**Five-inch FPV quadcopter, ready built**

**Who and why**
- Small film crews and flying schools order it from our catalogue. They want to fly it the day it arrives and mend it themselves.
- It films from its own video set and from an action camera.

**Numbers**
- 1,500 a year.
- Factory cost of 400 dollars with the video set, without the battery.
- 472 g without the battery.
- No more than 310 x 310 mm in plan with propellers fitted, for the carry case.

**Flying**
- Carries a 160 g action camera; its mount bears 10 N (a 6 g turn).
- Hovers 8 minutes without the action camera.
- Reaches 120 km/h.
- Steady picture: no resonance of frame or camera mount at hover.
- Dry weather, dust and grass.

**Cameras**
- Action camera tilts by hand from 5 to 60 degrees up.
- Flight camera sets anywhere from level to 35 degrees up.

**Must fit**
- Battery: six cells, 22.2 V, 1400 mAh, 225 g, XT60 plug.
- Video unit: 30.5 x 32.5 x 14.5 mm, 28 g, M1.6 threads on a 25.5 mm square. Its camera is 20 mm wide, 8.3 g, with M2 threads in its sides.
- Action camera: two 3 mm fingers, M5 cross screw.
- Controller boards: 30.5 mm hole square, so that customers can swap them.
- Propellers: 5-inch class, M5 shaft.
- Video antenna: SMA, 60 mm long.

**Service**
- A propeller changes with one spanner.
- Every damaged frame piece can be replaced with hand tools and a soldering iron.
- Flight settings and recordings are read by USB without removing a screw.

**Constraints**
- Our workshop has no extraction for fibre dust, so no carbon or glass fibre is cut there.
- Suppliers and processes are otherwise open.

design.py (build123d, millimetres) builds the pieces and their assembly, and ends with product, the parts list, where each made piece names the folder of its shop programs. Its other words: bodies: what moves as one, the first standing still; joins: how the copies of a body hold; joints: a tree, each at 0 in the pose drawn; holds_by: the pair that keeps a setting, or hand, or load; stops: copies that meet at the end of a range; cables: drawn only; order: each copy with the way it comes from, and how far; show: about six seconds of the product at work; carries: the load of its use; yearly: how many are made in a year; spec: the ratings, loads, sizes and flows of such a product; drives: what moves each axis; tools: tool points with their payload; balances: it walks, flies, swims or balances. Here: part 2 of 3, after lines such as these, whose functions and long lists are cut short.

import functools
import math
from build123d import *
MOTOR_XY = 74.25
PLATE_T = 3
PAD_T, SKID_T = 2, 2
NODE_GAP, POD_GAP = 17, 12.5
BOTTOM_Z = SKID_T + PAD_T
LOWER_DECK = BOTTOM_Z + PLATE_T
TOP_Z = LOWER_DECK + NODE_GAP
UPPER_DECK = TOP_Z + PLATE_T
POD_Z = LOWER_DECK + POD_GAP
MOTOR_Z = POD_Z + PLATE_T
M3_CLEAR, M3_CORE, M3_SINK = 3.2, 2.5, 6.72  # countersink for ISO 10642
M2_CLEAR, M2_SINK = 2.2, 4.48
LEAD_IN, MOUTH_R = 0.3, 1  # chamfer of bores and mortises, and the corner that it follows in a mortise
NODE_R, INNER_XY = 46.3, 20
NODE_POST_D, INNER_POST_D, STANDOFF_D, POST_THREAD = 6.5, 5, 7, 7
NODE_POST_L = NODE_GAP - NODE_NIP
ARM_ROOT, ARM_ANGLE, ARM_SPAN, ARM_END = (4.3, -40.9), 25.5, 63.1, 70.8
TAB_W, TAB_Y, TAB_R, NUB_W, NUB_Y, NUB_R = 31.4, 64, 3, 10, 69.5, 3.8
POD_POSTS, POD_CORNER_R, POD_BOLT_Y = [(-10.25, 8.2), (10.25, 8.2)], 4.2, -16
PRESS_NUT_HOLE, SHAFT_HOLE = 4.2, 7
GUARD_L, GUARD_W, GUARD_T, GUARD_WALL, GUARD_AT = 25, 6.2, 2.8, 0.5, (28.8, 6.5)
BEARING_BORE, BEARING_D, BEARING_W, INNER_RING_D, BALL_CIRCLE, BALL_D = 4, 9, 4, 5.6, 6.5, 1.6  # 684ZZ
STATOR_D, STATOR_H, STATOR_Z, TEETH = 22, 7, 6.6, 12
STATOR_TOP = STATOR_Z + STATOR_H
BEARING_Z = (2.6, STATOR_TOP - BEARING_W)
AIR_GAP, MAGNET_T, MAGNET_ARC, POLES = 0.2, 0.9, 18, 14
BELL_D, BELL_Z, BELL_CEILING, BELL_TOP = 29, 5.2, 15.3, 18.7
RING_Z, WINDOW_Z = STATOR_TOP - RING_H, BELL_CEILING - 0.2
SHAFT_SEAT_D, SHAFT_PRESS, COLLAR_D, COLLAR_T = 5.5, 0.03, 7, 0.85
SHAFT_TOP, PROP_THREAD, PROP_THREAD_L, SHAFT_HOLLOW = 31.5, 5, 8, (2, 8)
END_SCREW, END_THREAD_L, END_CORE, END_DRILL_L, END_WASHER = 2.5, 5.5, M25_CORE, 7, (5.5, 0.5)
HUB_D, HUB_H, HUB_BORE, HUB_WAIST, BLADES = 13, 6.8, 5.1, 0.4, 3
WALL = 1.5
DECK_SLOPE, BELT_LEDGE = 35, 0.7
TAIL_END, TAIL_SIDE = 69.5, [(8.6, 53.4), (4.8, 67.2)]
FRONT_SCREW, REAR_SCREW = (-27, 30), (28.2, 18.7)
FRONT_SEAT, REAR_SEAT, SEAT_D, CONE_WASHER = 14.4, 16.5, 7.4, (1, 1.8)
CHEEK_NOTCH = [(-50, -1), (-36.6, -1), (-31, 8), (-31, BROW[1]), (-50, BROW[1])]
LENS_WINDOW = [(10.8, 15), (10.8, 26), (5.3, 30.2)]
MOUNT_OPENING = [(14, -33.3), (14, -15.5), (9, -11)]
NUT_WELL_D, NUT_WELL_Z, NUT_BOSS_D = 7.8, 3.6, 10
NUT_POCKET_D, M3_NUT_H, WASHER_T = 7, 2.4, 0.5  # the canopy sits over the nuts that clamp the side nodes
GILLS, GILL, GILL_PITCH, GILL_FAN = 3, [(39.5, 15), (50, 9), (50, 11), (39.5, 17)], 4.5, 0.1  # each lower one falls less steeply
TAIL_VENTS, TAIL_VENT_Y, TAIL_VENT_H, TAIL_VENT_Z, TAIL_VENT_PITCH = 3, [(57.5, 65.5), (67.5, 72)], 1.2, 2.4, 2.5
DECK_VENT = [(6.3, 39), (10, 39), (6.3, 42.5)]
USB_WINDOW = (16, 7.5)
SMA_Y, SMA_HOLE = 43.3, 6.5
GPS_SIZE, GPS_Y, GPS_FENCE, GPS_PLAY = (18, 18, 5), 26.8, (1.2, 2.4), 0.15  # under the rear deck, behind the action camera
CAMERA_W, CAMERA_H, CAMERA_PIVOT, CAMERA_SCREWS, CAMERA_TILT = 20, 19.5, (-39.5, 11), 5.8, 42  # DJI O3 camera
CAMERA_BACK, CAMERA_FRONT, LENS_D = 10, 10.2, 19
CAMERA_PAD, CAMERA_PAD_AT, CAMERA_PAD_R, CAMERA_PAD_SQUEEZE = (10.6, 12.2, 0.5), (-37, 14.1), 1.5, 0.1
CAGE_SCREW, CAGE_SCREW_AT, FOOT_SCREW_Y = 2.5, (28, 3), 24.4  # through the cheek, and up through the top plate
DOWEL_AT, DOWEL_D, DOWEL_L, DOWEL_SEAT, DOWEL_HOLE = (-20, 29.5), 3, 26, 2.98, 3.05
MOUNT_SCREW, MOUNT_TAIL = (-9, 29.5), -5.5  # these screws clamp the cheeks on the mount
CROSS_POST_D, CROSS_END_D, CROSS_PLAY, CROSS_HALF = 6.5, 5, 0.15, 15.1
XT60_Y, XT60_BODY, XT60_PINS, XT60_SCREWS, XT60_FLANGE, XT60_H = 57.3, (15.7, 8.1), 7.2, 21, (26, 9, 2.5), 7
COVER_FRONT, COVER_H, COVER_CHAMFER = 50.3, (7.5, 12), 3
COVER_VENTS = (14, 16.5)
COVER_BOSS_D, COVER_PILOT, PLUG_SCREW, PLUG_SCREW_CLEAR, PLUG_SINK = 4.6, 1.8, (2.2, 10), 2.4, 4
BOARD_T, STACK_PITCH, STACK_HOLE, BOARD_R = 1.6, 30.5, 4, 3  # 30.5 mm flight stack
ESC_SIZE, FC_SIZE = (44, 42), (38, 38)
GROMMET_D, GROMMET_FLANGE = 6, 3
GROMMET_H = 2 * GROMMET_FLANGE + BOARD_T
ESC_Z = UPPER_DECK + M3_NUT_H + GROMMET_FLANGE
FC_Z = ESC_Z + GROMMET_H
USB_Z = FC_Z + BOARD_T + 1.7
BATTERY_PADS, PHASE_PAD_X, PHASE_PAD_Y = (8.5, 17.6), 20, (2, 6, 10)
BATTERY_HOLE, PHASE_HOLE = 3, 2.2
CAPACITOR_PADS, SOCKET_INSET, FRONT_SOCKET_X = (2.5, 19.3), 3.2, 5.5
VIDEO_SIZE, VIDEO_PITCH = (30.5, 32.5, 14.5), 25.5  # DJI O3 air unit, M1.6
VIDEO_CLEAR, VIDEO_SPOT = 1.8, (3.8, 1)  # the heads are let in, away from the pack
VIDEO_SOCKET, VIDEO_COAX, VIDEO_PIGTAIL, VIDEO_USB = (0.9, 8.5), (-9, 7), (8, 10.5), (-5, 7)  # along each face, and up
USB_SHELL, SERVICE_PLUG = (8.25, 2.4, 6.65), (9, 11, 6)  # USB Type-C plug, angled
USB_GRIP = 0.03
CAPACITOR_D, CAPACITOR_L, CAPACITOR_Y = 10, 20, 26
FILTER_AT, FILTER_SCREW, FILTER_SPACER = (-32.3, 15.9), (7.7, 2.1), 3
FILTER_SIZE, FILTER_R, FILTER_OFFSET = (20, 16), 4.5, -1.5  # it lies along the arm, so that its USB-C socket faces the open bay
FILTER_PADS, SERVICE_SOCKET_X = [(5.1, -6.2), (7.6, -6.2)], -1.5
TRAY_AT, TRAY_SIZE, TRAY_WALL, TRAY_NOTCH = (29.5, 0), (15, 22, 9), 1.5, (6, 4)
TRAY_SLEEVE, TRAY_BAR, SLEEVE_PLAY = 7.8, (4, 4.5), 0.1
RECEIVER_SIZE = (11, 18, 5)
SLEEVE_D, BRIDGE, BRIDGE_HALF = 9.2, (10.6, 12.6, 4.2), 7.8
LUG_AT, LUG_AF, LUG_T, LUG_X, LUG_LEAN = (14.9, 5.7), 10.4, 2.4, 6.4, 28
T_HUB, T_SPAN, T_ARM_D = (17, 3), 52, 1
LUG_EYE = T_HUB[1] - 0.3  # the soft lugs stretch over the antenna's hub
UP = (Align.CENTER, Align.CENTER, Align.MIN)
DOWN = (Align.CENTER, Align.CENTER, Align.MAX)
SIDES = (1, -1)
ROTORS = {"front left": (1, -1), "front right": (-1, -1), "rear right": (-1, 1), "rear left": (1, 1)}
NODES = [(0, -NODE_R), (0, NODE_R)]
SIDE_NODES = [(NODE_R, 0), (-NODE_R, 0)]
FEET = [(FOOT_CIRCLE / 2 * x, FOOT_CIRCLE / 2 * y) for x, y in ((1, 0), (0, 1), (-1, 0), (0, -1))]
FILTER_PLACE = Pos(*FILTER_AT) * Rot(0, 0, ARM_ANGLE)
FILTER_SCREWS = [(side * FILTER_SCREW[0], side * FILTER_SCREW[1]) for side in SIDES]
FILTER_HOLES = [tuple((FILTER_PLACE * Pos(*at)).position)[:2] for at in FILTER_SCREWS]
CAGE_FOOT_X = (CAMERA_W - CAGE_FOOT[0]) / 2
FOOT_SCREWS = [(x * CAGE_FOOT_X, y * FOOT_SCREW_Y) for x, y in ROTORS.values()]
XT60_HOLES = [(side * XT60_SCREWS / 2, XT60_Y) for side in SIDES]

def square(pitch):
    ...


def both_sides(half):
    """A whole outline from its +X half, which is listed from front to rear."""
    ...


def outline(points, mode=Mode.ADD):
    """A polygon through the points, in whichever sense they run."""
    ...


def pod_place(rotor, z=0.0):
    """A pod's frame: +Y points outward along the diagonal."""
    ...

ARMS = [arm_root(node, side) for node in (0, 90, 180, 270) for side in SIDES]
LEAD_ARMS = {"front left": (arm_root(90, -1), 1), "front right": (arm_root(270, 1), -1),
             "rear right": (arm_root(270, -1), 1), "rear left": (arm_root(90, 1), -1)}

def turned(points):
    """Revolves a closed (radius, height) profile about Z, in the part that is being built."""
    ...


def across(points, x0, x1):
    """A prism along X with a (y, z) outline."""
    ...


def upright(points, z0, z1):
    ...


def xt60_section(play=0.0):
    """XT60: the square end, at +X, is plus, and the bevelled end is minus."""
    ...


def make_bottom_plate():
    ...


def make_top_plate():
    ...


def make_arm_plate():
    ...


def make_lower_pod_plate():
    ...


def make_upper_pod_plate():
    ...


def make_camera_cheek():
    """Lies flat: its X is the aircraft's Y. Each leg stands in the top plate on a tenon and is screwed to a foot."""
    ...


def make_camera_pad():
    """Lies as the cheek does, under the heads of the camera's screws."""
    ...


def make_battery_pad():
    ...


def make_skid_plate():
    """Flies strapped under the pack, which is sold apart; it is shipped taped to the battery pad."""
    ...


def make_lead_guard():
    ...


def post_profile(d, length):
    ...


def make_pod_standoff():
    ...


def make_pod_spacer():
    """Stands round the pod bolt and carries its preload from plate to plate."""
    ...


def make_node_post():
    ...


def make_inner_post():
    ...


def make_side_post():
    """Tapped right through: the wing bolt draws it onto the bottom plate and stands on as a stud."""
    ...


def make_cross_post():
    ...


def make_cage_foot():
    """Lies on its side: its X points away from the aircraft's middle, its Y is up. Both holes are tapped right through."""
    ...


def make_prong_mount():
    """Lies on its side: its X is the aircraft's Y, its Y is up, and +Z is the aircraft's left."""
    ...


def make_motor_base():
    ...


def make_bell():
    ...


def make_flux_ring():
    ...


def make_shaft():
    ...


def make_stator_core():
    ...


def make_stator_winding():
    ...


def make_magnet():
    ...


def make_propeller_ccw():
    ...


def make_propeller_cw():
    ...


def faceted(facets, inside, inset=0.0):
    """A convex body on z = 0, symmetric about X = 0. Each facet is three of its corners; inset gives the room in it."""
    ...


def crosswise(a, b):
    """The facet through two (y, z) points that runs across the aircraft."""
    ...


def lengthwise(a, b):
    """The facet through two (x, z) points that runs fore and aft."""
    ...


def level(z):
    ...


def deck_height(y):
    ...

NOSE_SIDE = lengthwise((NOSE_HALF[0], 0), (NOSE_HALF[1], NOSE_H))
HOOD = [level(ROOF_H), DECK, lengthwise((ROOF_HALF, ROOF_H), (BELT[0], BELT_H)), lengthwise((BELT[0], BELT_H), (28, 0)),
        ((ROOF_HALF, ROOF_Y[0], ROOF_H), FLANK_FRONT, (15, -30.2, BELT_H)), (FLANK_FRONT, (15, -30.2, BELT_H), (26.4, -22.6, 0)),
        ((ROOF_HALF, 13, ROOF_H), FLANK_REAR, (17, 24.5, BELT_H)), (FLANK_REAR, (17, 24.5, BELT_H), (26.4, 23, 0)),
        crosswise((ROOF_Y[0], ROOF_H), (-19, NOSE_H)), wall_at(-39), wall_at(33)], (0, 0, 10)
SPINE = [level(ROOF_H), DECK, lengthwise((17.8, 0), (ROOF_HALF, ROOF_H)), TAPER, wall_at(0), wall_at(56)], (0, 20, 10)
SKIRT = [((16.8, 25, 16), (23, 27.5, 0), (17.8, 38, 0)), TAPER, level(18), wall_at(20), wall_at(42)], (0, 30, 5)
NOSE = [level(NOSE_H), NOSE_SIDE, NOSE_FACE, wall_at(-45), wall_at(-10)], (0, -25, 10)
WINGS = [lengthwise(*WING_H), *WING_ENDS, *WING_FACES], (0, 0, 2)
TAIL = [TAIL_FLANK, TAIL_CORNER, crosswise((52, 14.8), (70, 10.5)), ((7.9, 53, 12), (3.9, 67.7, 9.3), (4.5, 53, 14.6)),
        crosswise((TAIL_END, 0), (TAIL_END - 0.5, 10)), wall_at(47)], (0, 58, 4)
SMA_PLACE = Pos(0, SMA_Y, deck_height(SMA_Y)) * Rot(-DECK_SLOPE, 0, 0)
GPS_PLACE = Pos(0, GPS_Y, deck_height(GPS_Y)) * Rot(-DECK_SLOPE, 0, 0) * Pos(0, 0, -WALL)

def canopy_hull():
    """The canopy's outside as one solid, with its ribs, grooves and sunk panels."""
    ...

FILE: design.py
@functools.cache
def canopy_room():
    """The inside, round the nut bosses and the fence of the satellite receiver."""
    (fence, drop), half = GPS_FENCE, GPS_SIZE[0] / 2 + GPS_PLAY
    start, stop = ((GPS_PLACE * Pos(0, side * half)).position.Y for side in (-1, 1))
    ceiling = lambda y: deck_height(y) - WALL / math.cos(math.radians(DECK_SLOPE))
    rib = lambda a, b: [(a, ceiling(a) + 0.5), (a, ceiling(a) - drop), (b, ceiling(b) - drop), (b, ceiling(b) + 0.5)]
    with BuildPart() as room:
        for facets, inside in (HOOD, SPINE, SKIRT, NOSE, TAIL):
            add(faceted(facets, inside, WALL))
        add(faceted(*WINGS, WALL))
        with Locations(*SIDE_NODES):
            Cone(NUT_BOSS_D / 2, NUT_BOSS_D / 2 + 0.2, 8, align=UP, mode=Mode.SUBTRACT)
            Cone(NUT_POCKET_D / 2 + 0.1, NUT_POCKET_D / 2, M3_NUT_H, align=UP)
        add(across(rib(stop, stop + fence), -half, half), mode=Mode.SUBTRACT)
        for side in SIDES:
            add(across(rib(start, stop + fence), *sorted((side * half, side * (half + fence)))), mode=Mode.SUBTRACT)
    return room.part


def canopy_side_openings(side, reach=60):
    """What is open along X on one side: cheek notch, screw holes with their seats, vents, and the USB window on the right."""
    span = lambda x: sorted((side * x, side * reach))
    cuts = [across(CHEEK_NOTCH, *span(0))]
    for k in range(GILLS):
        cuts.append(across([(y, z - k * GILL_PITCH + k * GILL_FAN * (y - GILL[0][0])) for y, z in GILL], *span(0)))
    for k in range(TAIL_VENTS):
        z = TAIL_VENT_Z + k * TAIL_VENT_PITCH
        for y0, y1 in TAIL_VENT_Y:
            cuts.append(across([(y0, z), (y1, z), (y1, z + TAIL_VENT_H), (y0, z + TAIL_VENT_H)], *span(0 if y0 < TAIL_SIDE[1][1] else 1.2)))
    for (y, z), seat in ((FRONT_SCREW, FRONT_SEAT), (REAR_SCREW, REAR_SEAT)):
        for x, d in ((10, M3_CLEAR + 0.2), (seat, SEAT_D)):
            cuts.append(Solid.make_cylinder(d / 2, reach - x, Plane((side * x, y, z), z_dir=(side, 0, 0))))
    if side < 0:
        with BuildPart() as window:
            with BuildSketch(Plane.YZ.offset(-reach)):
                with Locations((0, USB_Z - UPPER_DECK)):
                    RectangleRounded(*USB_WINDOW, 2.5)
            extrude(amount=reach - 20)
        cuts.append(window.part)
    return cuts


def canopy_top_openings():
    """What is open along Z: the mount's hatch, the deck vents and the wing screws' holes; and the lens window, along Y."""
    hatch = upright(both_sides(MOUNT_OPENING), 25, 45) & faceted([NOSE_SIDE], NOSE[1], WALL)
    with BuildPart() as lens:
        with BuildSketch(Plane.XZ.offset(34)):
            outline(both_sides(LENS_WINDOW))
        extrude(amount=15)
    vents = [upright([(side * x, y) for x, y in DECK_VENT], 10, 40) for side in SIDES]
    holes = [Solid.make_cylinder(M3_CLEAR / 2 + 0.1, 10, Plane((*node, -1))) for node in SIDE_NODES]
    return [hatch, lens.part, *vents, *holes]


@functools.cache
def make_canopy():
    with BuildPart() as canopy:
        add(canopy_hull())
        add(canopy_room(), mode=Mode.SUBTRACT)
        for opening in (*canopy_top_openings(), *canopy_side_openings(1), *canopy_side_openings(-1)):
            add(opening, mode=Mode.SUBTRACT)
        with Locations(SMA_PLACE):
            Cylinder(SMA_HOLE / 2, 4 * WALL, mode=Mode.SUBTRACT)
    return canopy.part


TOWER_H = UPPER_DECK - LOWER_DECK - 0.3
COVER_X = TAB_W / 2
COVER_BLOCK = [lengthwise((COVER_X, 0), (COVER_X - 0.2, COVER_H[0])), lengthwise((COVER_X, COVER_H[0]), (5, COVER_H[1])),
               crosswise((COVER_FRONT, 0), (COVER_FRONT + 0.3, 12)), crosswise((TAB_Y, 0), (TAB_Y - 0.3, 12)), crosswise((TAB_Y, 7), (TAB_Y - 3, 12)),
               ((COVER_X, TAB_Y - COVER_CHAMFER, 0), (COVER_X - COVER_CHAMFER, TAB_Y, 0), (COVER_X - 0.3, TAB_Y - COVER_CHAMFER, 12))], (0, XT60_Y, 3)
COVER_TOWER = [((9.8, 53.4, 0), (5.2, 67, 0), (9, 53.4, TOWER_H)), ((5.2, 67, 0), (2.7, NUB_Y, 0), (4.8, 67, TOWER_H)),
               crosswise((NUB_Y, 0), (NUB_Y - 0.3, TOWER_H)), crosswise((51.3, 0), (51.7, TOWER_H))], (0, XT60_Y, 3)


@functools.cache
def tail_cover_hull():
    with BuildPart() as hull:
        add(faceted(*COVER_BLOCK))
        add(faceted([*COVER_TOWER[0], level(TOWER_H)], COVER_TOWER[1]))
    return hull.part


def tail_cover_vents(side, reach=40):
    y0, y1 = TAIL_VENT_Y[0]
    return [across([(y0 - 1, z), (y1 - 1, z), (y1 - 1, z + TAIL_VENT_H), (y0 - 1, z + TAIL_VENT_H)], *sorted((0, side * reach))) for z in COVER_VENTS]


@functools.cache
def tail_cover_room():
    with BuildPart() as room:
        add(faceted(*COVER_BLOCK, WALL))
        add(faceted([*COVER_TOWER[0], level(TOWER_H + 3)], COVER_TOWER[1], WALL))
        with Locations(*[(*hole, XT60_FLANGE[2]) for hole in XT60_HOLES]):
            Cone(COVER_BOSS_D / 2, COVER_BOSS_D / 2 + 0.15, 8, align=UP, mode=Mode.SUBTRACT)
            Cylinder(COVER_PILOT / 2, 5.6, align=UP)
    return room.part


def make_tail_cover():
    with BuildPart() as cover:
        add(tail_cover_hull())
        for cut in (tail_cover_room(), *tail_cover_vents(1), *tail_cover_vents(-1)):
            add(cut, mode=Mode.SUBTRACT)
    return cover.part


def make_receiver_tray():
    """Hangs on the two left inner posts by its sleeves."""
    (w, l, h), posts = TRAY_SIZE, [(INNER_XY, side * INNER_XY) for side in SIDES]
    tall, bore = NODE_GAP - SLEEVE_PLAY, INNER_POST_D / 2
    with BuildPart() as tray:
        with BuildSketch():
            with Locations(TRAY_AT):
                RectangleRounded(w, l, 1.5)
        extrude(amount=h, taper=1)
        with BuildSketch():
            with Locations((TRAY_AT[0] - w / 2 - 0.7, 0)):
                Rectangle(TRAY_BAR[0], 2 * INNER_XY)
        extrude(amount=TRAY_BAR[1], taper=1)
        with BuildSketch():
            with Locations(*posts):
                RectangleRounded(TRAY_SLEEVE, TRAY_SLEEVE, 1.5)
        extrude(amount=tall, taper=0.7)
        with BuildSketch(Plane.XY.offset(TRAY_WALL)):
            with Locations(TRAY_AT):
                RectangleRounded(RECEIVER_SIZE[0] + 0.4, RECEIVER_SIZE[1] + 0.4, 0.4)
        extrude(amount=h, taper=-1, mode=Mode.SUBTRACT)
        with BuildSketch(Plane.XZ):  # a notch at each end for the leads
            half, depth = TRAY_NOTCH[0] / 2, TRAY_NOTCH[1]
            outline([(TRAY_AT[0] + x, z) for x, z in both_sides([(half - 0.4, h - depth), (half, h + 1)])])
        extrude(amount=l, both=True, mode=Mode.SUBTRACT)
        with Locations(*posts):
            Cone(bore + 0.15, bore, tall / 2, align=UP, mode=Mode.SUBTRACT)
            with Locations((0, 0, tall / 2)):
                Cone(bore, bore + 0.15, tall / 2, align=UP, mode=Mode.SUBTRACT)
    return tray.part


def make_antenna_holder():
    h, waist, r, bore = POD_GAP - SLEEVE_PLAY, BRIDGE[2], SLEEVE_D / 2, STANDOFF_D / 2
    with BuildPart() as sleeve:
        turned([(0, 0), (r - 0.08, 0), (r, waist), (r - 0.15, h), (0, h)])
    with BuildPart() as holder:
        with Locations(*POD_POSTS):
            add(sleeve.part)
        add(across([(BRIDGE[0] + 0.1, 0), (BRIDGE[1] - 0.1, 0), (BRIDGE[1], waist), (BRIDGE[0], waist)], -BRIDGE_HALF, BRIDGE_HALF))
        for side in SIDES:
            with BuildSketch(Plane(Pos(side * LUG_X, *LUG_AT) * Rot(0, 0, side * LUG_LEAN) * Plane.YZ.location)):
                RegularPolygon(LUG_AF / 2, 8, major_radius=False, rotation=22.5)
            extrude(amount=LUG_T / 2, both=True)
        with Locations((0, *LUG_AT)):
            Box(T_SPAN, LUG_EYE, LUG_EYE, mode=Mode.SUBTRACT)
        with Locations(*POD_POSTS):
            Cone(bore + 0.1, bore, waist, align=UP, mode=Mode.SUBTRACT)
            with Locations((0, 0, waist)):
                Cone(bore, bore + 0.15, h - waist, align=UP, mode=Mode.SUBTRACT)
    return holder.part


# ---------------------------------------------------------------- boards
def stack_board(size):
    with BuildPart() as board:
        with BuildSketch():
            RectangleRounded(*size, BOARD_R)
            with Locations(*square(STACK_PITCH)):
                Circle(STACK_HOLE / 2, mode=Mode.SUBTRACT)
        extrude(amount=BOARD_T)
    return board.part


def make_speed_controller():
    with BuildPart() as board:
        add(stack_board(ESC_SIZE))
        with Locations(*[(side * BATTERY_PADS[0], BATTERY_PADS[1]) for side in SIDES]):
            Hole(BATTERY_HOLE / 2)
        with Locations(*[(x * PHASE_PAD_X, y * row) for x, y in ROTORS.values() for row in PHASE_PAD_Y]):
            Hole(PHASE_HOLE / 2)
    return board.part


def make_flight_controller():
    return stack_board(FC_SIZE)


def make_filter_board():
    with BuildPart() as board:
        with BuildSketch():
            with Locations((0, FILTER_OFFSET)):
                RectangleRounded(*FILTER_SIZE, FILTER_R)
            with Locations(*FILTER_SCREWS):
                Circle(M2_CLEAR / 2, mode=Mode.SUBTRACT)
        extrude(amount=BOARD_T)
    return board.part


# ---------------------------------------------------------------- bought units
def revolved(points):
    with BuildPart() as part:
        turned(points)
    return part.part


def tube(bore, d, h):
    return revolved([(bore / 2, 0), (d / 2, 0), (d / 2, h), (bore / 2, h)])


def make_video_unit():
    w, l, h = VIDEO_SIZE
    with BuildPart() as unit:
        Box(w, l, h, align=UP)
        chamfer(unit.edges().filter_by(Axis.Z), 1)
        with Locations((0, 0, h)), GridLocations(3, 0, 7, 1):  # cooling grooves
            Box(1.4, l - 8, 1.6, mode=Mode.SUBTRACT)
        with BuildSketch(Plane.YZ.offset(-w / 2)):
            with Locations(VIDEO_USB):
                SlotOverall(USB_SHELL[0] - USB_GRIP, USB_SHELL[1] - USB_GRIP)
        extrude(amount=USB_SHELL[2], mode=Mode.SUBTRACT)
        with Locations((VIDEO_SOCKET[0], -l / 2, VIDEO_SOCKET[1])):  # six-pin socket with its key
            Box(7.4, 6, 2.4, mode=Mode.SUBTRACT)
            Box(3, 6, 1.8, align=UP, mode=Mode.SUBTRACT)
        with Locations((VIDEO_COAX[0], -l / 2, VIDEO_COAX[1]), (VIDEO_PIGTAIL[0], l / 2, VIDEO_PIGTAIL[1])):  # covers of the coaxial plugs
            Box(7, 1.2, 5)
        with Locations((-w / 2, 4, 11)):  # card slot
            Box(8, 12, 1.2, mode=Mode.SUBTRACT)
        with Locations(*square(VIDEO_PITCH)):
            Cylinder(1.6 / 2, 4.5, align=UP, mode=Mode.SUBTRACT)
    return unit.part


def make_service_plug():
    """Goes in along +X; the origin lies in the socket's mouth."""
    with BuildPart() as plug:
        Box(*SERVICE_PLUG, align=(Align.MAX, Align.CENTER, Align.CENTER))
        chamfer(plug.edges().filter_by(Axis.Y), 1)
        with BuildSketch(Plane.YZ):
            SlotOverall(*USB_SHELL[:2])
        extrude(amount=USB_SHELL[2])
        chamfer(plug.faces().sort_by(Axis.X)[-1].edges(), LEAD_IN)
    return plug.part


def make_flight_camera():
    """Looks along +Z, with +Y up; the origin lies between its side screws."""
    front, r = CAMERA_FRONT, LENS_D / 2
    with BuildPart() as camera:
        with BuildSketch(Plane.XY.offset(-CAMERA_BACK)) as back:
            Rectangle(CAMERA_W, CAMERA_H)
            chamfer(back.vertices(), 3)
        extrude(amount=CAMERA_BACK + 5.5)
        chamfer(camera.faces().sort_by(Axis.Z)[0].edges(), 2.2)
        turned([(0, 5), (r, 5), (r, front - 1.4), (r - 0.7, front - 0.7), (r - 1.4, front - 0.7), (r - 1.4, front), (7.4, front), (7, front - 0.8), (0, front - 0.8)])
        with Locations((0, r - 0.7, 5), (0, 0.7 - r, 5)):  # lens guard tabs
            Box(7.5, 1.8, front - 4.8, align=UP)
        for side in SIDES:
            with Locations(*[Pos(side * CAMERA_W / 2, y * CAMERA_SCREWS / 2, 0) * Rot(0, 90 * side, 0) for y in SIDES]):
                Cylinder(2 / 2, 4, align=DOWN, mode=Mode.SUBTRACT)
    return camera.part


def make_camera_lens():
    z = CAMERA_FRONT - 0.8
    return revolved([(0, z), (6.9, z), (6.9, z + 0.3), (5, z + 0.6), (5, z + 0.4), (3.2, z + 0.4), (3, z + 0.7), (1.6, z + 1), (0, z + 1.1)])


def make_battery_plug():
    w, l, t = XT60_FLANGE
    with BuildPart() as plug:
        add(upright(xt60_section(), -PLATE_T, XT60_H))
        with BuildSketch():
            RectangleRounded(w, l, 3)
            with GridLocations(XT60_SCREWS, 0, 2, 1):
                Circle(PLUG_SCREW_CLEAR / 2, mode=Mode.SUBTRACT)
        extrude(amount=t)
        add(upright(xt60_section(-0.7), -PLATE_T, XT60_H - 2), mode=Mode.SUBTRACT)
        with GridLocations(XT60_PINS, 0, 2, 1):
            Cylinder(3.5 / 2, XT60_H, align=UP, mode=Mode.SUBTRACT)
    return plug.part


def make_plug_pin():
    with BuildPart() as pin:
        turned([(0, -2.6), (1.2, -2.6), (1.75, -2), (1.75, XT60_H + 3), (1.4, XT60_H + 3), (1.4, XT60_H + 0.5), (0, XT60_H + 0.5)])
        with PolarLocations(0, 2, angular_range=180):  # spring slots
            Box(4, 0.5, 6, mode=Mode.SUBTRACT)
    return pin.part


def hexagon(af, z0, z1):
    with BuildSketch(Plane.XY.offset(z0), mode=Mode.PRIVATE) as flats:
        RegularPolygon(af / 2, 6, major_radius=False)
    return Solid.extrude(flats.sketch.face(), (0, 0, z1 - z0))


def nut(d, af, h, collar=0.0, flange=0.0):
    """A hexagon nut; collar: the height of its nylon insert's crown; flange: its diameter."""
    corner = af / math.sqrt(3)
    bevel = (corner - af / 2) * 0.6
    with BuildPart() as part:
        turned([(d / 2, 0), (af / 2 - 0.05, 0), (corner + 0.05, bevel), (corner + 0.05, h - bevel), (af / 2 - 0.05, h), (d / 2, h)])
        add(hexagon(af, 0, h), mode=Mode.INTERSECT)
        if collar:
            turned([(d / 2, h), (0.47 * af, h), (0.47 * af, h + collar / 2), (0.4 * af, h + collar), (d / 2, h + collar)])
        if flange:
            turned([(d / 2, 0), (flange / 2, 0), (flange / 2, 0.6), (af / 2 - 0.2, 1.4), (d / 2, 1.4)])
    return part.part


def make_sma_socket():
    with BuildPart() as socket:
        turned([(0, -WALL - 5), (1.2, -WALL - 5), (1.2, -WALL - 2), (3.175, -WALL - 2), (3.175, 7), (0, 7)])
        add(hexagon(8, -WALL - 2, -WALL))
    return socket.part


def make_antenna_nut():
    with BuildPart() as coupling:
        add(hexagon(8, 3.2, 9))
        Cylinder(6.35 / 2, 7, align=UP, mode=Mode.SUBTRACT)
    return coupling.part

def make_video_antenna():
    with BuildPart() as antenna:
        turned([(0, 9), (3.1, 9), (3.1, 17), (2.8, 17), (2.8, 21), (2.5, 21), (2.5, 27), (1.8, 27.5), (1.8, 45), (7.4, 45), (6.5, 60), (0, 60)])
        fillet([e for e in antenna.edges().filter_by(GeomType.CIRCLE) if e.radius > 6], 1.5)
    return antenna.part


def make_receiver_antenna():
    with BuildPart() as antenna:
        Box(T_HUB[0], T_HUB[1], T_HUB[1])
        Cylinder(T_ARM_D / 2, T_SPAN, rotation=(0, 90, 0))
    return antenna.part


def make_receiver():
    w, l, h = RECEIVER_SIZE
    with BuildPart() as receiver:
        Box(w, l, h - 2, align=UP)
        with Locations((0, 1, 0)):
            Box(w - 3, l - 8, h, align=UP)
    return receiver.part


def make_satellite_receiver():
    w, l, h = GPS_SIZE
    with BuildPart() as receiver:
        Box(w, l, h - 2, align=DOWN)
        Box(w - 2, l - 2, h, align=DOWN)
    return receiver.part


def make_capacitor():
    r = CAPACITOR_D / 2
    return revolved([(0, 0), (r - 0.4, 0), (r, 0.4), (r, 1.6), (r - 0.4, 2.2), (r, 2.8), (r, CAPACITOR_L - 0.5), (r - 0.5, CAPACITOR_L), (0, CAPACITOR_L)])


def make_grommet():
    r, neck, f = GROMMET_D / 2, STACK_HOLE / 2, GROMMET_FLANGE
    return revolved([(1.5, 0), (r - 0.6, 0), (r, 1.5), (r, f), (neck, f), (neck, f + BOARD_T), (r, f + BOARD_T), (r, GROMMET_H - 1.5), (r - 0.6, GROMMET_H), (1.5, GROMMET_H)])


def screw(head, d, length):
    """A countersunk (ISO 10642, or flat for plastics), button (ISO 7380) or pan head screw; the shank points to -Z."""
    r, tip = d / 2, 0.12 * d
    heads = {"sunk": [(r, -0.62 * d), (1.12 * d, 0)], "flat": [(r, r - PLUG_SINK / 2), (PLUG_SINK / 2, 0)],
             "button": [(r, 0), (0.95 * d, 0), (0.95 * d, 0.08 * d), (0.85 * d, 0.24 * d), (0.62 * d, 0.44 * d), (0.38 * d, 0.55 * d)],
             "pan": [(r, 0), (d, 0), (d, 0.35 * d), (0.85 * d, 0.62 * d), (0.6 * d, 0.8 * d)]}[head]
    top = heads[-1][1]
    with BuildPart() as part:
        turned([(0, -length), (r - tip, -length), (r, tip - length), *heads, (0, top)])
        add(hexagon(0.62 * d, top - 0.38 * d, top), mode=Mode.SUBTRACT)
    return part.part


def make_cone_washer():
    seat, top = CONE_WASHER
    return revolved([(1.6, 0), (3.6, 0), (3.6, 0.5), (3.15, top), (2.95, top), (2.95, seat), (1.6, seat)])


def make_o_ring():
    with BuildPart() as ring:
        Torus(BEARING_BORE / 2 + 0.5, 0.5)
    return ring.part


def make_bearing_inner_ring():
    r, c = BEARING_BORE / 2, 0.15
    with BuildPart() as ring:
        turned([(r + c, 0), (INNER_RING_D / 2, 0), (INNER_RING_D / 2, BEARING_W), (r + c, BEARING_W), (r, BEARING_W - c), (r, c)])
        with Locations((0, 0, BEARING_W / 2)):
            Torus(BALL_CIRCLE / 2, BALL_D / 2 + 0.03, mode=Mode.SUBTRACT)
    return ring.part


def make_bearing_outer_ring():
    """With its shields and its row of balls, which runs in the inner ring's groove."""
    r, shield, c = BEARING_D / 2, INNER_RING_D / 2 + 0.05, 0.15
    with BuildPart() as ring:
        turned([(shield, 0.3), (r - 0.6, 0.3), (r - 0.6, 0), (r - c, 0), (r, c), (r, BEARING_W - c), (r - c, BEARING_W),
                (r - 0.6, BEARING_W), (r - 0.6, BEARING_W - 0.3), (shield, BEARING_W - 0.3)])
        with Locations((0, 0, BEARING_W / 2)):
            Torus(BALL_CIRCLE / 2, BALL_D / 2)
    return ring.part


def make_press_nut():
    return revolved([(1.5, -0.9), (PRESS_NUT_HOLE / 2, -0.9), (PRESS_NUT_HOLE / 2, 0), (3.15, 0), (3.15, 1.5), (1.5, 1.5)])


# ---------------------------------------------------------------- places
FLIP = Rot(180, 0, 0)
ON_DECK = Pos(0, 0, UPPER_DECK)
ON_SIDE = Location(Plane.YZ)
MOTORS = [pod_place(rotor, MOTOR_Z) for rotor in ROTORS]
ROTOR_PLACES = [Pos(x * MOTOR_XY, y * MOTOR_XY, MOTOR_Z) * Rot(0, 0, 90) for x, y in ROTORS.values()]
CAMERA_PLACE = ON_DECK * Pos(0, *CAMERA_PIVOT) * Rot(90 - CAMERA_TILT, 0, 0) * Pos(0, CAMERA_SCREWS / 2, 0)
HOLDER_PLACE = pod_place("rear left", LOWER_DECK)
STACK = square(STACK_PITCH)
CHEEK_X = CAMERA_W / 2 + PLATE_T
CAGE_FEET = [Pos(x * CAGE_FOOT_X, 0) * Rot(0, 0, 90 - 90 * y) * ON_SIDE for x, y in ROTORS.values()]


def outward(side, x, y, z):
    """A place on one flank, with +Z pointing away from the aircraft."""
    return ON_DECK * Pos(side * x, y, z) * Rot(0, 90 * side, 0)


def camera_screw_places(row):
    return [CAMERA_PLACE * Pos(side * (CHEEK_X + CAMERA_PAD[2] - CAMERA_PAD_SQUEEZE), row * CAMERA_SCREWS / 2, 0) * Rot(0, 90 * side, 0) for side in SIDES]


if __name__ == "__main__":
    arm, cheek, guard = make_arm_plate(), make_camera_cheek(), make_lead_guard()
    lower_pod, upper_pod, press_nut, pod_spacer = make_lower_pod_plate(), make_upper_pod_plate(), make_press_nut(), make_pod_spacer()
    standoff, node_post, side_post, inner_post = make_pod_standoff(), make_node_post(), make_side_post(), make_inner_post()
    base, core, winding = make_motor_base(), make_stator_core(), make_stator_winding()
    bell, ring, magnet, shaft, o_ring = make_bell(), make_flux_ring(), make_magnet(), make_shaft(), make_o_ring()
    inner_ring, outer_ring = make_bearing_inner_ring(), make_bearing_outer_ring()
    end_washer, end_screw = tube(2.6, *END_WASHER), screw("button", END_SCREW, 5)
    ccw, cw, prop_nut = make_propeller_ccw(), make_propeller_cw(), nut(PROP_THREAD, 8, 4.3, 1.4, 11.6)
    frame_screw, motor_screw, pod_bolt, wing_bolt = screw("sunk", 3, 8), screw("sunk", 3, 6), screw("sunk", 3, 20), screw("sunk", 3, 32)
    stack_screw, front_screw, short_screw, cage_screw = screw("button", 3, 25), screw("button", 3, 10), screw("button", 3, 8), screw("button", CAGE_SCREW, 6)
    video_screw, camera_screw, plug_screw, filter_screw = screw("pan", 1.6, 5), screw("pan", 2, 6), screw("flat", *PLUG_SCREW), screw("sunk", 2, 10)
    plain_nut, lock_nut, filter_nut = nut(3, 5.5, M3_NUT_H), nut(3, 5.5, M3_NUT_H, 1.6), nut(2, 4, 1.6)
    cone_washer, washer, cage_foot, camera_pad = make_cone_washer(), tube(M3_CLEAR, 7, WASHER_T), make_cage_foot(), make_camera_pad()
    grommet, spacer, plug_pin = make_grommet(), tube(M2_CLEAR, 4, FILTER_SPACER), make_plug_pin()
    assembly = Compound(children=[
        Pos(0, 0, BOTTOM_Z) * make_bottom_plate(),  # Bottom plate-1
        Pos(0, 0, TOP_Z) * make_top_plate(),  # Top plate-1
        Pos(0, 0, SKID_T) * make_battery_pad(),  # Battery pad-1
        Pos(0, 0, 0) * make_skid_plate(),  # Skid plate-1
        *[Pos(0, 0, LOWER_DECK) * root * Rot(90, 0, 0) * Pos(0, 0, -PLATE_T / 2) * arm for root in ARMS],  # Arm plate
        *[Pos(0, 0, LOWER_DECK) * root * Pos(GUARD_AT[0], out * (PLATE_T + GUARD_T) / 2, GUARD_AT[1]) * guard for root, out in LEAD_ARMS.values()],  # Lead guard
        *[Pos(*at, LOWER_DECK) * node_post for at in NODES],  # Node post
        *[Pos(*at, LOWER_DECK) * side_post for at in SIDE_NODES],  # Side post
        *[Pos(*at, LOWER_DECK) * inner_post for at in square(2 * INNER_XY)],  # Inner post
        *[Pos(*at, BOTTOM_Z) * FLIP * frame_screw for at in NODES + square(2 * INNER_XY)],  # Frame screw
        *[Pos(*at, UPPER_DECK) * frame_screw for at in NODES + square(2 * INNER_XY)],  # Frame screw
        *[pod_place(rotor, BOTTOM_Z) * Pos(*at) * FLIP * frame_screw for rotor in ROTORS for at in POD_POSTS],  # Frame screw
        *[motor * Pos(*at) * frame_screw for motor in MOTORS for at in POD_POSTS],  # Frame screw
        *[Pos(*at, BOTTOM_Z) * FLIP * wing_bolt for at in SIDE_NODES],  # Wing bolt
        *[Pos(*at, UPPER_DECK) * plain_nut for at in SIDE_NODES],  # Node nut
        *[pod_place(rotor, BOTTOM_Z) * lower_pod for rotor in ROTORS],  # Lower pod plate
        *[pod_place(rotor, POD_Z) * upper_pod for rotor in ROTORS],  # Upper pod plate
        *[pod_place(rotor, LOWER_DECK) * Pos(*at) * standoff for rotor in ROTORS for at in POD_POSTS],  # Pod standoff
        *[pod_place(rotor, LOWER_DECK) * Pos(0, POD_BOLT_Y) * pod_spacer for rotor in ROTORS],  # Pod spacer
        *[pod_place(rotor, BOTTOM_Z) * Pos(0, POD_BOLT_Y) * FLIP * pod_bolt for rotor in ROTORS],  # Pod bolt
        *[motor * Pos(0, POD_BOLT_Y) * press_nut for motor in MOTORS],  # Press nut
        *[motor * base for motor in MOTORS],  # Motor base
        *[motor * Pos(*at, -PLATE_T) * FLIP * motor_screw for motor in MOTORS for at in FEET],  # Motor screw
        *[motor * Pos(0, 0, STATOR_Z) * core for motor in MOTORS],  # Stator core
        *[motor * Pos(0, 0, STATOR_Z) * winding for motor in MOTORS],  # Stator winding
        *[motor * Pos(0, 0, z) * outer_ring for motor in MOTORS for z in BEARING_Z],  # Bearing outer ring
        *[motor * Pos(0, 0, z) * inner_ring for motor in MOTORS for z in BEARING_Z],  # Bearing inner ring
        *[place * bell for place in ROTOR_PLACES],  # Bell
        *[place * shaft for place in ROTOR_PLACES],  # Shaft
        *[place * Pos(0, 0, RING_Z) * ring for place in ROTOR_PLACES],  # Flux ring
        *[place * Rot(0, 0, k * 360 / POLES - MAGNET_ARC / 2) * Pos(0, 0, STATOR_Z) * magnet for place in ROTOR_PLACES for k in range(POLES)],  # Magnet
        *[place * Pos(0, 0, (STATOR_TOP + BELL_CEILING - COLLAR_T) / 2) * o_ring for place in ROTOR_PLACES],  # O-ring
        *[place * Pos(0, 0, BEARING_Z[0] - END_WASHER[1]) * end_washer for place in ROTOR_PLACES],  # Shaft washer
        *[place * Pos(0, 0, BEARING_Z[0] - END_WASHER[1]) * FLIP * end_screw for place in ROTOR_PLACES],  # Shaft screw
        *[place * Pos(0, 0, BELL_TOP) * ccw for place in ROTOR_PLACES[0::2]],  # Propeller CCW
        *[place * Pos(0, 0, BELL_TOP) * cw for place in ROTOR_PLACES[1::2]],  # Propeller CW
        *[place * Pos(0, 0, BELL_TOP + HUB_H) * prop_nut for place in ROTOR_PLACES],  # Propeller nut
        Pos(0, 0, LOWER_DECK) * make_video_unit(),  # Video unit-1
        *[Pos(*at, BOTTOM_Z + VIDEO_SPOT[1]) * FLIP * video_screw for at in square(VIDEO_PITCH)],  # Video screw
        Pos(-VIDEO_SIZE[0] / 2, VIDEO_USB[0], LOWER_DECK + VIDEO_USB[1]) * make_service_plug(),  # Service plug-1
        Pos(0, XT60_Y, LOWER_DECK) * make_battery_plug(),  # Battery plug-1
        *[Pos(side * XT60_PINS / 2, XT60_Y, LOWER_DECK) * plug_pin for side in SIDES],  # Plug pin
        Pos(0, 0, LOWER_DECK) * make_tail_cover(),  # Tail cover-1
        *[Pos(*at, BOTTOM_Z) * FLIP * plug_screw for at in XT60_HOLES],  # Plug screw
        Pos(0, 0, LOWER_DECK) * make_receiver_tray(),  # Receiver tray-1
        Pos(*TRAY_AT, LOWER_DECK + TRAY_WALL) * make_receiver(),  # Receiver-1
        HOLDER_PLACE * make_antenna_holder(),  # Antenna holder-1
        HOLDER_PLACE * Pos(0, *LUG_AT) * make_receiver_antenna(),  # Receiver antenna-1
        Pos(0, 0, LOWER_DECK + FILTER_SPACER) * FILTER_PLACE * make_filter_board(),  # Filter board-1
        *[Pos(*at, LOWER_DECK) * spacer for at in FILTER_HOLES],  # Filter spacer
        *[Pos(*at, BOTTOM_Z) * FLIP * filter_screw for at in FILTER_HOLES],  # Filter screw
        *[Pos(*at, LOWER_DECK + FILTER_SPACER + BOARD_T) * filter_nut for at in FILTER_HOLES],  # Filter nut
        *[Pos(*at, TOP_Z) * FLIP * stack_screw for at in STACK],  # Stack screw
        *[Pos(*at, UPPER_DECK) * plain_nut for at in STACK],  # Stack nut
        *[Pos(*at, z - GROMMET_FLANGE) * grommet for z in (ESC_Z, FC_Z) for at in STACK],  # Grommet
        Pos(0, 0, ESC_Z) * make_speed_controller(),  # Speed controller-1
        Pos(0, 0, FC_Z) * make_flight_controller(),  # Flight controller-1
        *[Pos(*at, FC_Z + BOARD_T + GROMMET_FLANGE) * lock_nut for at in STACK],  # Lock nut
        *[Pos(*at, UPPER_DECK + NUT_WELL_Z + WASHER_T) * lock_nut for at in SIDE_NODES],  # Lock nut
        ON_DECK * Pos(0, CAPACITOR_Y, CAPACITOR_D / 2) * Rot(-90, 0, 0) * make_capacitor(),  # Capacitor-1
        *[ON_DECK * Pos(x, 0, 0) * ON_SIDE * cheek for x in (CAMERA_W / 2, -CHEEK_X)],  # Camera cheek
        *[ON_DECK * Pos(x, 0, 0) * ON_SIDE * camera_pad for x in (CHEEK_X, -CHEEK_X - CAMERA_PAD[2])],  # Camera pad
        *[ON_DECK * place * cage_foot for place in CAGE_FEET],  # Cage foot
        *[Pos(*at, TOP_Z) * FLIP * cage_screw for at in FOOT_SCREWS],  # Cage screw
        *[outward(side, CHEEK_X, y * CAGE_SCREW_AT[0], CAGE_SCREW_AT[1]) * cage_screw for y in SIDES for side in SIDES],  # Cage screw
        *[outward(side, CHEEK_X, *MOUNT_SCREW) * short_screw for side in SIDES],  # Mount screw
        ON_DECK * ON_SIDE * make_prong_mount(),  # Prong mount-1
        outward(1, -DOWEL_L / 2, *DOWEL_AT) * revolved(post_profile(DOWEL_D, DOWEL_L)),  # Dowel-1
        outward(1, -CROSS_HALF, *REAR_SCREW) * make_cross_post(),  # Cross post-1
        CAMERA_PLACE * make_flight_camera(),  # Flight camera-1
        CAMERA_PLACE * make_camera_lens(),  # Camera lens-1
        *[place * camera_screw for row in (-1, 1) for place in camera_screw_places(row)],  # Camera screw
        ON_DECK * make_canopy(),  # Canopy-1
        *[outward(side, seat, *at) * cone_washer for seat, at in ((FRONT_SEAT, FRONT_SCREW), (REAR_SEAT, REAR_SCREW)) for side in SIDES],  # Cone washer
        *[outward(side, FRONT_SEAT + CONE_WASHER[0], *FRONT_SCREW) * front_screw for side in SIDES],  # Front canopy screw
        *[outward(side, REAR_SEAT + CONE_WASHER[0], *REAR_SCREW) * short_screw for side in SIDES],  # Rear canopy screw
        *[Pos(*at, UPPER_DECK + NUT_WELL_Z) * washer for at in SIDE_NODES],  # Washer
        ON_DECK * GPS_PLACE * make_satellite_receiver(),  # Satellite receiver-1
        ON_DECK * SMA_PLACE * make_sma_socket(),  # SMA socket-1
        ON_DECK * SMA_PLACE * nut(6.35, 8, 1.8),  # SMA nut-1
        ON_DECK * SMA_PLACE * make_antenna_nut(),  # Antenna coupling-1
        ON_DECK * SMA_PLACE * make_video_antenna(),  # Video antenna-1
    ])


# ---------------------------------------------------------------- the product
def copies(name, *numbers):
    return [f"{name}-{n}" for n in numbers]


def run_of(name, first, count):
    return copies(name, *range(first, first + count))


def made(folder, material, finish, **more):
    return {"folder": folder, "material": material, "finish": finish, **more}


def bought(name, finish, material, grams, **more):
    return {"bought": name, "finish": finish, "material": material, "grams": grams, **more}


def thread(d, pitch, start, end, male=False):
    return {"male": male, "d": d, "pitch": pitch, "from": list(start), "to": list(end)}


def end_threads(length):
    return [thread(3, 0.5, (0, 0, 0), (0, 0, POST_THREAD)), thread(3, 0.5, (0, 0, length), (0, 0, length - POST_THREAD))]


def spot(place, x=0.0, y=0.0, z=0.0):
    return tuple((place * Pos(x, y, z)).position)


def cable(d, finish, points, first="frame"):
    """A cable through the points; only its first end may lie on another body than the frame."""
    p = [Vector(point) for point in points]
    legs = [b - a for a, b in zip(p, p[1:])]
    ways = [way.normalized() for way in (legs[0], *[a / a.dot(a) + b / b.dot(b) for a, b in zip(legs, legs[1:])], legs[-1])]
    numbers = lambda v: [round(c, 2) for c in v]
    return {"d": d, "finish": finish, "through": [[first if k == 0 else "frame", numbers(at), numbers(way)] for k, (at, way) in enumerate(zip(p, ways))]}


def ribbon(colours, points, beside):
    """Signal wires side by side, at the 1 mm pitch of their JST SH plug."""
    return [cable(0.6, f"{colour} rubber", [Vector(point) + Vector(beside) * (k - (len(colours) - 1) / 2) for point in points]) for k, colour in enumerate(colours)]


def motor_lead(rotor, k):
    """One of three phase leads: off the winding, along the arm through its guard, up under the wing and into its hole."""
    (root, out), (x, y), j = LEAD_ARMS[rotor], ROTORS[rotor], k - 1
    on_arm = lambda s, n, z: spot(root, s, out * n, LOWER_DECK + z)
    inboard = lambda a, b, z: (x * a, y * b, UPPER_DECK + z)
    face, lane, top, row = (PLATE_T + GUARD_T) / 2, GUARD_AT[1] - 1.7 * j, POD_GAP + PLATE_T, PHASE_PAD_Y[2 - k]
    return cable(1.6, "black rubber", [
        on_arm(71.6 + 0.6 * j, 2.6 + 1.6 * j, top + 4.9), on_arm(66.8, 3.6 + 1.7 * j, top + 2.2), on_arm(59.3, 5.4 + 1.7 * j, top + 1.3),
        on_arm(52.8 + j, 5.4 + 1.2 * j, 12 - j), on_arm(45.3, face, lane), on_arm(41.3, face, lane), on_arm(18.3, face, lane), on_arm(16.3, face, lane),
        on_arm(11.5 - 1.3 * j, 4 + 0.8 * j, 9.2 - 0.8 * j), on_arm(10.4 - 0.2 * j, 5.2 + 1.8 * j, 16.2 + 0.6 * j),
        inboard(45.4 + 1.7 * j, 13.6 - 1.6 * j, 1.9 + 0.1 * j), inboard(38 + j, 11.2 - 2.4 * j, 2.9 - 0.4 * j),
        inboard(28, row * 0.7 + 2.8, 2), inboard(PHASE_PAD_X + 2.8, row, 3.1), inboard(PHASE_PAD_X, row, ESC_Z - UPPER_DECK)])


def battery_lead(side, finish):
    """12 AWG silicone wire: up the tail, over the capacitor's shoulder and onto its pad."""
    x, d = XT60_PINS / 2, 4.5
    return cable(d, finish, [(side * x, XT60_Y, LOWER_DECK + XT60_H + 3), (side * x, XT60_Y - 0.2, UPPER_DECK - 4), (side * x, 54.4, UPPER_DECK + 3.8),
                             (side * 4.7, 48.2, UPPER_DECK + 9.6), (side * 7, 38, UPPER_DECK + 12), (side * 7.5, 26, UPPER_DECK + 10.4),
                             (side * BATTERY_PADS[0], BATTERY_PADS[1], ESC_Z + BOARD_T + d / 2)])


def capacitor_lead(side):
    return cable(0.8, "tin", [(side * CAPACITOR_PADS[0], y, z) for y, z in ((CAPACITOR_Y, UPPER_DECK + CAPACITOR_D / 2), (22.5, ESC_Z - 0.7), (CAPACITOR_PADS[1], ESC_Z - 0.4))])


def filter_lead(side, finish):
    end = Vector(spot(FILTER_PLACE, *FILTER_PADS[side > 0], LOWER_DECK + FILTER_SPACER + BOARD_T + 0.5))
    return cable(1, finish, [tuple(end), tuple(end + Vector(-1.5, -3.5, 4)), (-26.8, 3 + 1.2 * side, TOP_Z), (-23.6, 1 + 0.6 * side, UPPER_DECK + 1.3), (-18, 1 + 0.6 * side, UPPER_DECK + 1.6),
                             (-6, 5 + side, UPPER_DECK + 1.6), (-side * 4, 12.5, UPPER_DECK + 2), (-side * BATTERY_PADS[0], BATTERY_PADS[1], ESC_Z - 0.5)])


def service_lead():
    """From the plug in the video unit to the filter board, which carries its USB-C socket to the edge of the frame."""
    z, mouth = LOWER_DECK + FILTER_SPACER + BOARD_T + 1.5, FILTER_OFFSET - FILTER_SIZE[1] / 2 + 0.6
    start = (-VIDEO_SIZE[0] / 2 - SERVICE_PLUG[0] + 3, VIDEO_USB[0] + SERVICE_PLUG[1] / 2, LOWER_DECK + VIDEO_USB[1])
    points = [start, Vector(start) + (-1.2, 2, -0.1), spot(FILTER_PLACE, SERVICE_SOCKET_X + 0.5, mouth - 3, z + 0.2), spot(FILTER_PLACE, SERVICE_SOCKET_X, mouth, z)]
    return ribbon(["red", "green", "white", "black"], points, Vector(1, 0, 0).rotate(Axis.Z, ARM_ANGLE))


def receiver_coax():
    """Out of the tray's notch, along the inner face of the arm, out through its last window and on through the pod."""
    root, out = LEAD_ARMS["rear left"]
    on_arm = lambda s, n, z: spot(root, s, out * n, LOWER_DECK + z)
    # a 10 mm heat-shrink sleeve guards it in the window, and is left out
    return cable(1.1, "black rubber", [
        (TRAY_AT[0], 7.5, LOWER_DECK + TRAY_WALL + 3.6), (TRAY_AT[0] + 0.5, 11, LOWER_DECK + 6.4), (35.5, 14, LOWER_DECK + 7), on_arm(13, -3.6, 7), on_arm(20, -2.2, 7),
        on_arm(28, -2.2, 7), on_arm(38, -2.4, 7.4), on_arm(45, -4.2, 7.8), on_arm(50, -4.6, 8), on_arm(53.1, -2.2, 8), on_arm(54.8, 2.2, 8), on_arm(58, 4.5, 7.8),
        on_arm(63, 4, 7.2), on_arm(70, 2.3, 6.5), spot(HOLDER_PLACE, 0.4, 5, 6), spot(HOLDER_PLACE, 0, LUG_AT[0] - T_HUB[1] / 2, LUG_AT[1])])


CARBON, CARBON_GREY, ANODISED, SHELL = "#303032 plastic", "#303032 anodised", "#242426 anodised", "#2b2b2d plastic"
BLACK_STEEL, SERIAL_WIRES = "blackened steel", ["black", "red", "white", "yellow"]
FC_TOP, ESC_TOP = FC_Z + BOARD_T + 1.5, ESC_Z + BOARD_T + 1.5
STATOR_NAME = "wound stator 2207, 12 slots, 1750 rpm/V, 25 V 35 A"
CAMERA_NAME, PLUG_NAME, ANTENNA_NAME = "DJI O3 camera, 155 degrees", "XT60E1-M panel plug 60 A", "5.8 GHz antenna with SMA coupling, 60 long"
ABOVE, BELOW = [0, 0, 1], [0, 0, -1]


def put(names, way=None, travel=30):
    return {"put": names, **({"from": way, "travel": travel} if way else {})}


def from_both_sides(name, first=1, travel=20):
    return [put(copies(name, first + k), [side, 0, 0], travel) for k, side in enumerate(SIDES)]


def rotor_body(n):
    propeller_copy = f"Propeller {'CCW' if n % 2 else 'CW'}-{(n + 1) // 2}"
    return [f"{name}-{n}" for name in ("Bell", "Shaft", "Flux ring", "O-ring", "Shaft washer", "Shaft screw", "Propeller nut")] + [
        propeller_copy, *run_of("Magnet", POLES * (n - 1) + 1, POLES), *run_of("Bearing inner ring", 2 * n - 1, 2)]


def motor_joins(n):
    return [[f"Shaft-{n}", f"Bell-{n}", "press"], [f"Flux ring-{n}", f"Bell-{n}", "glue"], [f"Stator core-{n}", f"Motor base-{n}", "glue"],
            [f"Press nut-{n}", f"Upper pod plate-{n}", "press"],
            [f"Shaft screw-{n}", f"Shaft-{n}", "glue"], *[[one, f"Motor base-{n}", "glue"] for one in run_of("Motor screw", 4 * n - 3, 4)],
            *[[magnet, f"Flux ring-{n}", "glue"] for magnet in run_of("Magnet", POLES * (n - 1) + 1, POLES)],
            *[[ring, f"Motor base-{n}", "press"] for ring in run_of("Bearing outer ring", 2 * n - 1, 2)]]


def motor_steps(n):
    one = lambda *names: [f"{name}-{n}" for name in names]
    bearing = lambda k: [f"Bearing outer ring-{k}", f"Bearing inner ring-{k}"]
    return [
        # the finished rotor is balanced with a dab of compound in the flux ring, below the magnets; the dab is left out
        {"group": f"rotor {n}", "steps": [put(one("Bell")), put(one("Shaft"), BELOW), put(one("Flux ring"), BELOW, 15),
                                          put(run_of("Magnet", POLES * (n - 1) + 1, POLES), BELOW, 15), put(one("O-ring"), BELOW, 15)]},
        {"group": f"motor {n}", "steps": [put(one("Motor base")), put(bearing(2 * n - 1), BELOW, 10), put(bearing(2 * n), ABOVE, 10),
                                          put(one("Stator core", "Stator winding"), ABOVE, 12), put([f"@rotor {n}"], ABOVE, 20),
                                          put(one("Shaft washer"), BELOW, 8), put(one("Shaft screw"), BELOW, 12)]},
        {"group": f"pod {n}", "steps": [put(one("Upper pod plate")), put(one("Press nut"), ABOVE, 8), put(run_of("Pod standoff", 2 * n - 1, 2), BELOW, 10),
                                        put(run_of("Frame screw", 2 * n + 19, 2), ABOVE, 12), put([f"@motor {n}"], ABOVE, 10),
                                        put(run_of("Motor screw", 4 * n - 3, 4), BELOW, 12)]}]


FOUR = range(1, 5)

product = {
    "name": "Five-inch FPV quadcopter with truss arms",
    "yearly": 1500,
    "pieces": {
        "Bottom plate": made("bottom_plate", "aluminium 7075-T6", CARBON_GREY),
        "Top plate": made("top_plate", "aluminium 7075-T6", CARBON_GREY),
        "Arm plate": made("arm_plate", "aluminium 7075-T6", CARBON_GREY),
        "Camera cheek": made("camera_cheek", "aluminium 7075-T6", CARBON_GREY),
        "Lower pod plate": made("lower_pod_plate", "phenolic laminate", CARBON),
        "Upper pod plate": made("upper_pod_plate", "phenolic laminate", CARBON),
        "Battery pad": made("battery_pad", "rubber EPDM", "dark grey rubber"),
        "Skid plate": made("skid_plate", "PC", "#5c5c60 plastic"),
        "Camera pad": made("camera_pad", "rubber EPDM", "#3a3a3c rubber"),
        "Lead guard": made("lead_guard", "PVC", "black plastic"),
        "Pod standoff": made("pod_standoff", "aluminium 6061-T6", ANODISED, threads=[thread(3, 0.5, (0, 0, 0), (0, 0, POD_GAP))]),
        "Pod spacer": made("pod_spacer", "aluminium 6061-T6", ANODISED),
        "Node post": made("node_post", "aluminium 6061-T6", ANODISED, threads=end_threads(NODE_POST_L)),
        "Inner post": made("inner_post", "aluminium 6061-T6", ANODISED, threads=end_threads(NODE_GAP)),
        "Side post": made("side_post", "aluminium 6061-T6", ANODISED, threads=[thread(3, 0.5, (0, 0, 0), (0, 0, NODE_POST_L))]),
        "Cross post": made("cross_post", "aluminium 6061-T6", ANODISED, threads=end_threads(2 * CROSS_HALF)),
        "Cage foot": made("cage_foot", "aluminium 6061-T6", ANODISED),
        "Prong mount": made("prong_mount", "aluminium 6061-T6", "#3a3a3d anodised"),
        "Motor base": made("motor_base", "aluminium 7075-T6", ANODISED),
        "Bell": made("bell", "aluminium 7075-T6", "#19191b anodised"),
        "Flux ring": made("flux_ring", "mild steel S235", "zinc steel"),
        "Shaft": made("shaft", "titanium grade 2", "stainless steel"),
        "Propeller CCW": made("propeller_ccw", "PC", "#5c5c60 plastic"),
        "Propeller CW": made("propeller_cw", "PC", "#5c5c60 plastic"),
        "Canopy": made("canopy", "PC-ABS", SHELL),
        "Tail cover": made("tail_cover", "PC-ABS", SHELL),
        "Receiver tray": made("receiver_tray", "TPU", "black plastic"),
        "Antenna holder": made("antenna_holder", "TPU", "black plastic"),
        "Speed controller": made("speed_controller", "FR4", "#1d5a2c plastic"),
        "Flight controller": made("flight_controller", "FR4", "#1d5a2c plastic"),
        "Filter board": made("filter_board", "FR4", "#1d5a2c plastic"),
        "Stator core": bought(STATOR_NAME, "#2f6b35 paint", "electrical steel M270-35A", 8.5),
        "Stator winding": bought(STATOR_NAME, "copper", "copper", 5.2),
        "Magnet": bought("arc magnet N52H, 7.8 x 3.7 x 0.9", "nickel", "neodymium", 0.19),
        "Bearing outer ring": {"bought": "BEARING 684"},
        "Bearing inner ring": {"bought": "BEARING 684"},
        "O-ring": {"bought": "ORING 4x1"},
        "Shaft washer": bought("shim washer 2.6 x 5.5 x 0.5", "brass", "brass C260", 0.08),
        "Shaft screw": {"bought": "ISO7380 M2.5x5"},
        "Propeller nut": bought("flanged lock nut M5, low", "zinc steel", "steel", 1.7, threads=[thread(PROP_THREAD, 0.8, (0, 0, 0), (0, 0, 5.7))]),
        "Frame screw": {"bought": "ISO10642 M3x8", "finish": BLACK_STEEL},
        "Motor screw": {"bought": "ISO10642 M3x6", "finish": BLACK_STEEL},
        "Pod bolt": {"bought": "ISO10642 M3x20", "finish": BLACK_STEEL},

        "Wing bolt": {"bought": "ISO10642 M3x32", "finish": BLACK_STEEL},
        "Node nut": {"bought": "ISO4032 M3"},
        "Cage screw": {"bought": "ISO7380 M2.5x6", "finish": BLACK_STEEL},
        "Mount screw": {"bought": "ISO7380 M3x8"},
        "Press nut": {"bought": "CLINCH M3", "finish": BLACK_STEEL},
        "Stack screw": {"bought": "ISO7380 M3x25", "finish": BLACK_STEEL},
        "Stack nut": {"bought": "ISO4032 M3"},
        "Lock nut": {"bought": "ISO10511 M3", "finish": BLACK_STEEL},
        "Front canopy screw": {"bought": "ISO7380 M3x10"},
        "Rear canopy screw": {"bought": "ISO7380 M3x8"},
        "Cone washer": bought("conical washer for an M3 button head, 7.2 x 1.8", ANODISED, "aluminium 6061-T6", 0.1),
        "Washer": {"bought": "ISO7089 M3", "finish": BLACK_STEEL},
        "Video screw": {"bought": "ISO7045 M1.6x5"},
        "Camera screw": {"bought": "ISO7045 M2x6", "finish": BLACK_STEEL},
        "Plug screw": bought("blunt thread-forming screw for plastics 2.2 x 10, countersunk", BLACK_STEEL, "steel", 0.4,
                             threads=[thread(PLUG_SCREW[0], -0.98, (0, 0, 0), (0, 0, -PLUG_SCREW[1]), male=True)]),
        "Filter screw": {"bought": "ISO10642 M2x10", "finish": BLACK_STEEL},
        "Filter nut": {"bought": "ISO4032 M2"},
        "Filter spacer": bought("nylon spacer 2.2 x 4 x 3", "black plastic", "PA6", 0.03),
        "Dowel": {"bought": f"ISO2338 {DOWEL_D}x{DOWEL_L}"},
        "Grommet": bought("flight stack damping grommet M3", "#c8581c rubber", "silicone", 0.14),
        "Video unit": bought("DJI O3 air unit, 7.4 to 26.4 V", "#2a2a2c paint", "aluminium", 28,
                             threads=[thread(1.6, 0.35, (*at, 0), (*at, 4.5)) for at in square(VIDEO_PITCH)]),
        "Service plug": bought("angled USB-C plug with a four-wire lead", "black plastic", "PVC", 1.2),
        "Flight camera": bought(CAMERA_NAME, "#38383a plastic", "PC", 7.8, threads=[
            thread(2, 0.4, (x * CAMERA_W / 2, y * CAMERA_SCREWS / 2, 0), (x * (CAMERA_W / 2 - 4), y * CAMERA_SCREWS / 2, 0)) for x in SIDES for y in SIDES]),
        "Camera lens": bought(CAMERA_NAME, "#55585e plastic", "glass", 0.5),
        "Battery plug": bought(PLUG_NAME, "black plastic", "PA6", 1.8),
        "Plug pin": bought(PLUG_NAME, "gold", "brass", 0.9),
        "Capacitor": bought("low-ESR capacitor 1000 uF 35 V, 10 x 20", "#20202a plastic", "aluminium", 2.8),
        "Receiver": bought("2.4 GHz control receiver, 5 V", "#1c2420 plastic", "FR4", 1.2),
        "Receiver antenna": bought("2.4 GHz T antenna, half-wave", "#38383a plastic", "PVC", 0.4),
        "Satellite receiver": bought("satellite receiver M10 with patch antenna, 5 V, 18 x 18 x 5", "#b9a888 plastic", "ceramic", 5),
        "SMA socket": bought("SMA bulkhead socket with pigtail", "gold", "brass", 2.6, threads=[thread(6.35, 0.706, (0, 0, -WALL), (0, 0, 7), male=True)]),
        "SMA nut": bought("panel nut 1/4-36", "gold", "brass", 0.35, threads=[thread(6.35, 0.706, (0, 0, 0), (0, 0, 1.8))]),
        "Antenna coupling": bought(ANTENNA_NAME, "gold", "brass", 1.7, threads=[thread(6.35, 0.706, (0, 0, 3.2), (0, 0, 7))]),
        "Video antenna": bought(ANTENNA_NAME, "#3a3a3c plastic", "PC", 4.5),
    },
    "bodies": {"frame": ["Bottom plate-1"], **{f"{rotor} rotor": rotor_body(n) for n, rotor in zip(FOUR, ROTORS)},
               "camera": ["Flight camera-1", "Camera lens-1", *run_of("Camera screw", 1, 4)]},
    "joins": [*[join for n in FOUR for join in motor_joins(n)],
              *[[one, "Flight camera-1", "glue"] for one in run_of("Camera screw", 1, 4)],
              *[[f"Lead guard-{n}", f"Arm plate-{k}", "glue"] for n, k in zip(FOUR, (4, 7, 8, 3))],
              ["Battery pad-1", "Bottom plate-1", "glue"], ["Skid plate-1", "Battery pad-1", "glue"], ["Receiver-1", "Receiver tray-1", "glue"],
              ["Satellite receiver-1", "Canopy-1", "glue"], ["Capacitor-1", "Top plate-1", "glue"],
              *[[f"Camera pad-{n}", f"Camera cheek-{n}", "glue"] for n in (1, 2)],
              ["Service plug-1", "Video unit-1", "press"], ["Dowel-1", "Prong mount-1", "press"], ["Receiver antenna-1", "Antenna holder-1", "press"]],
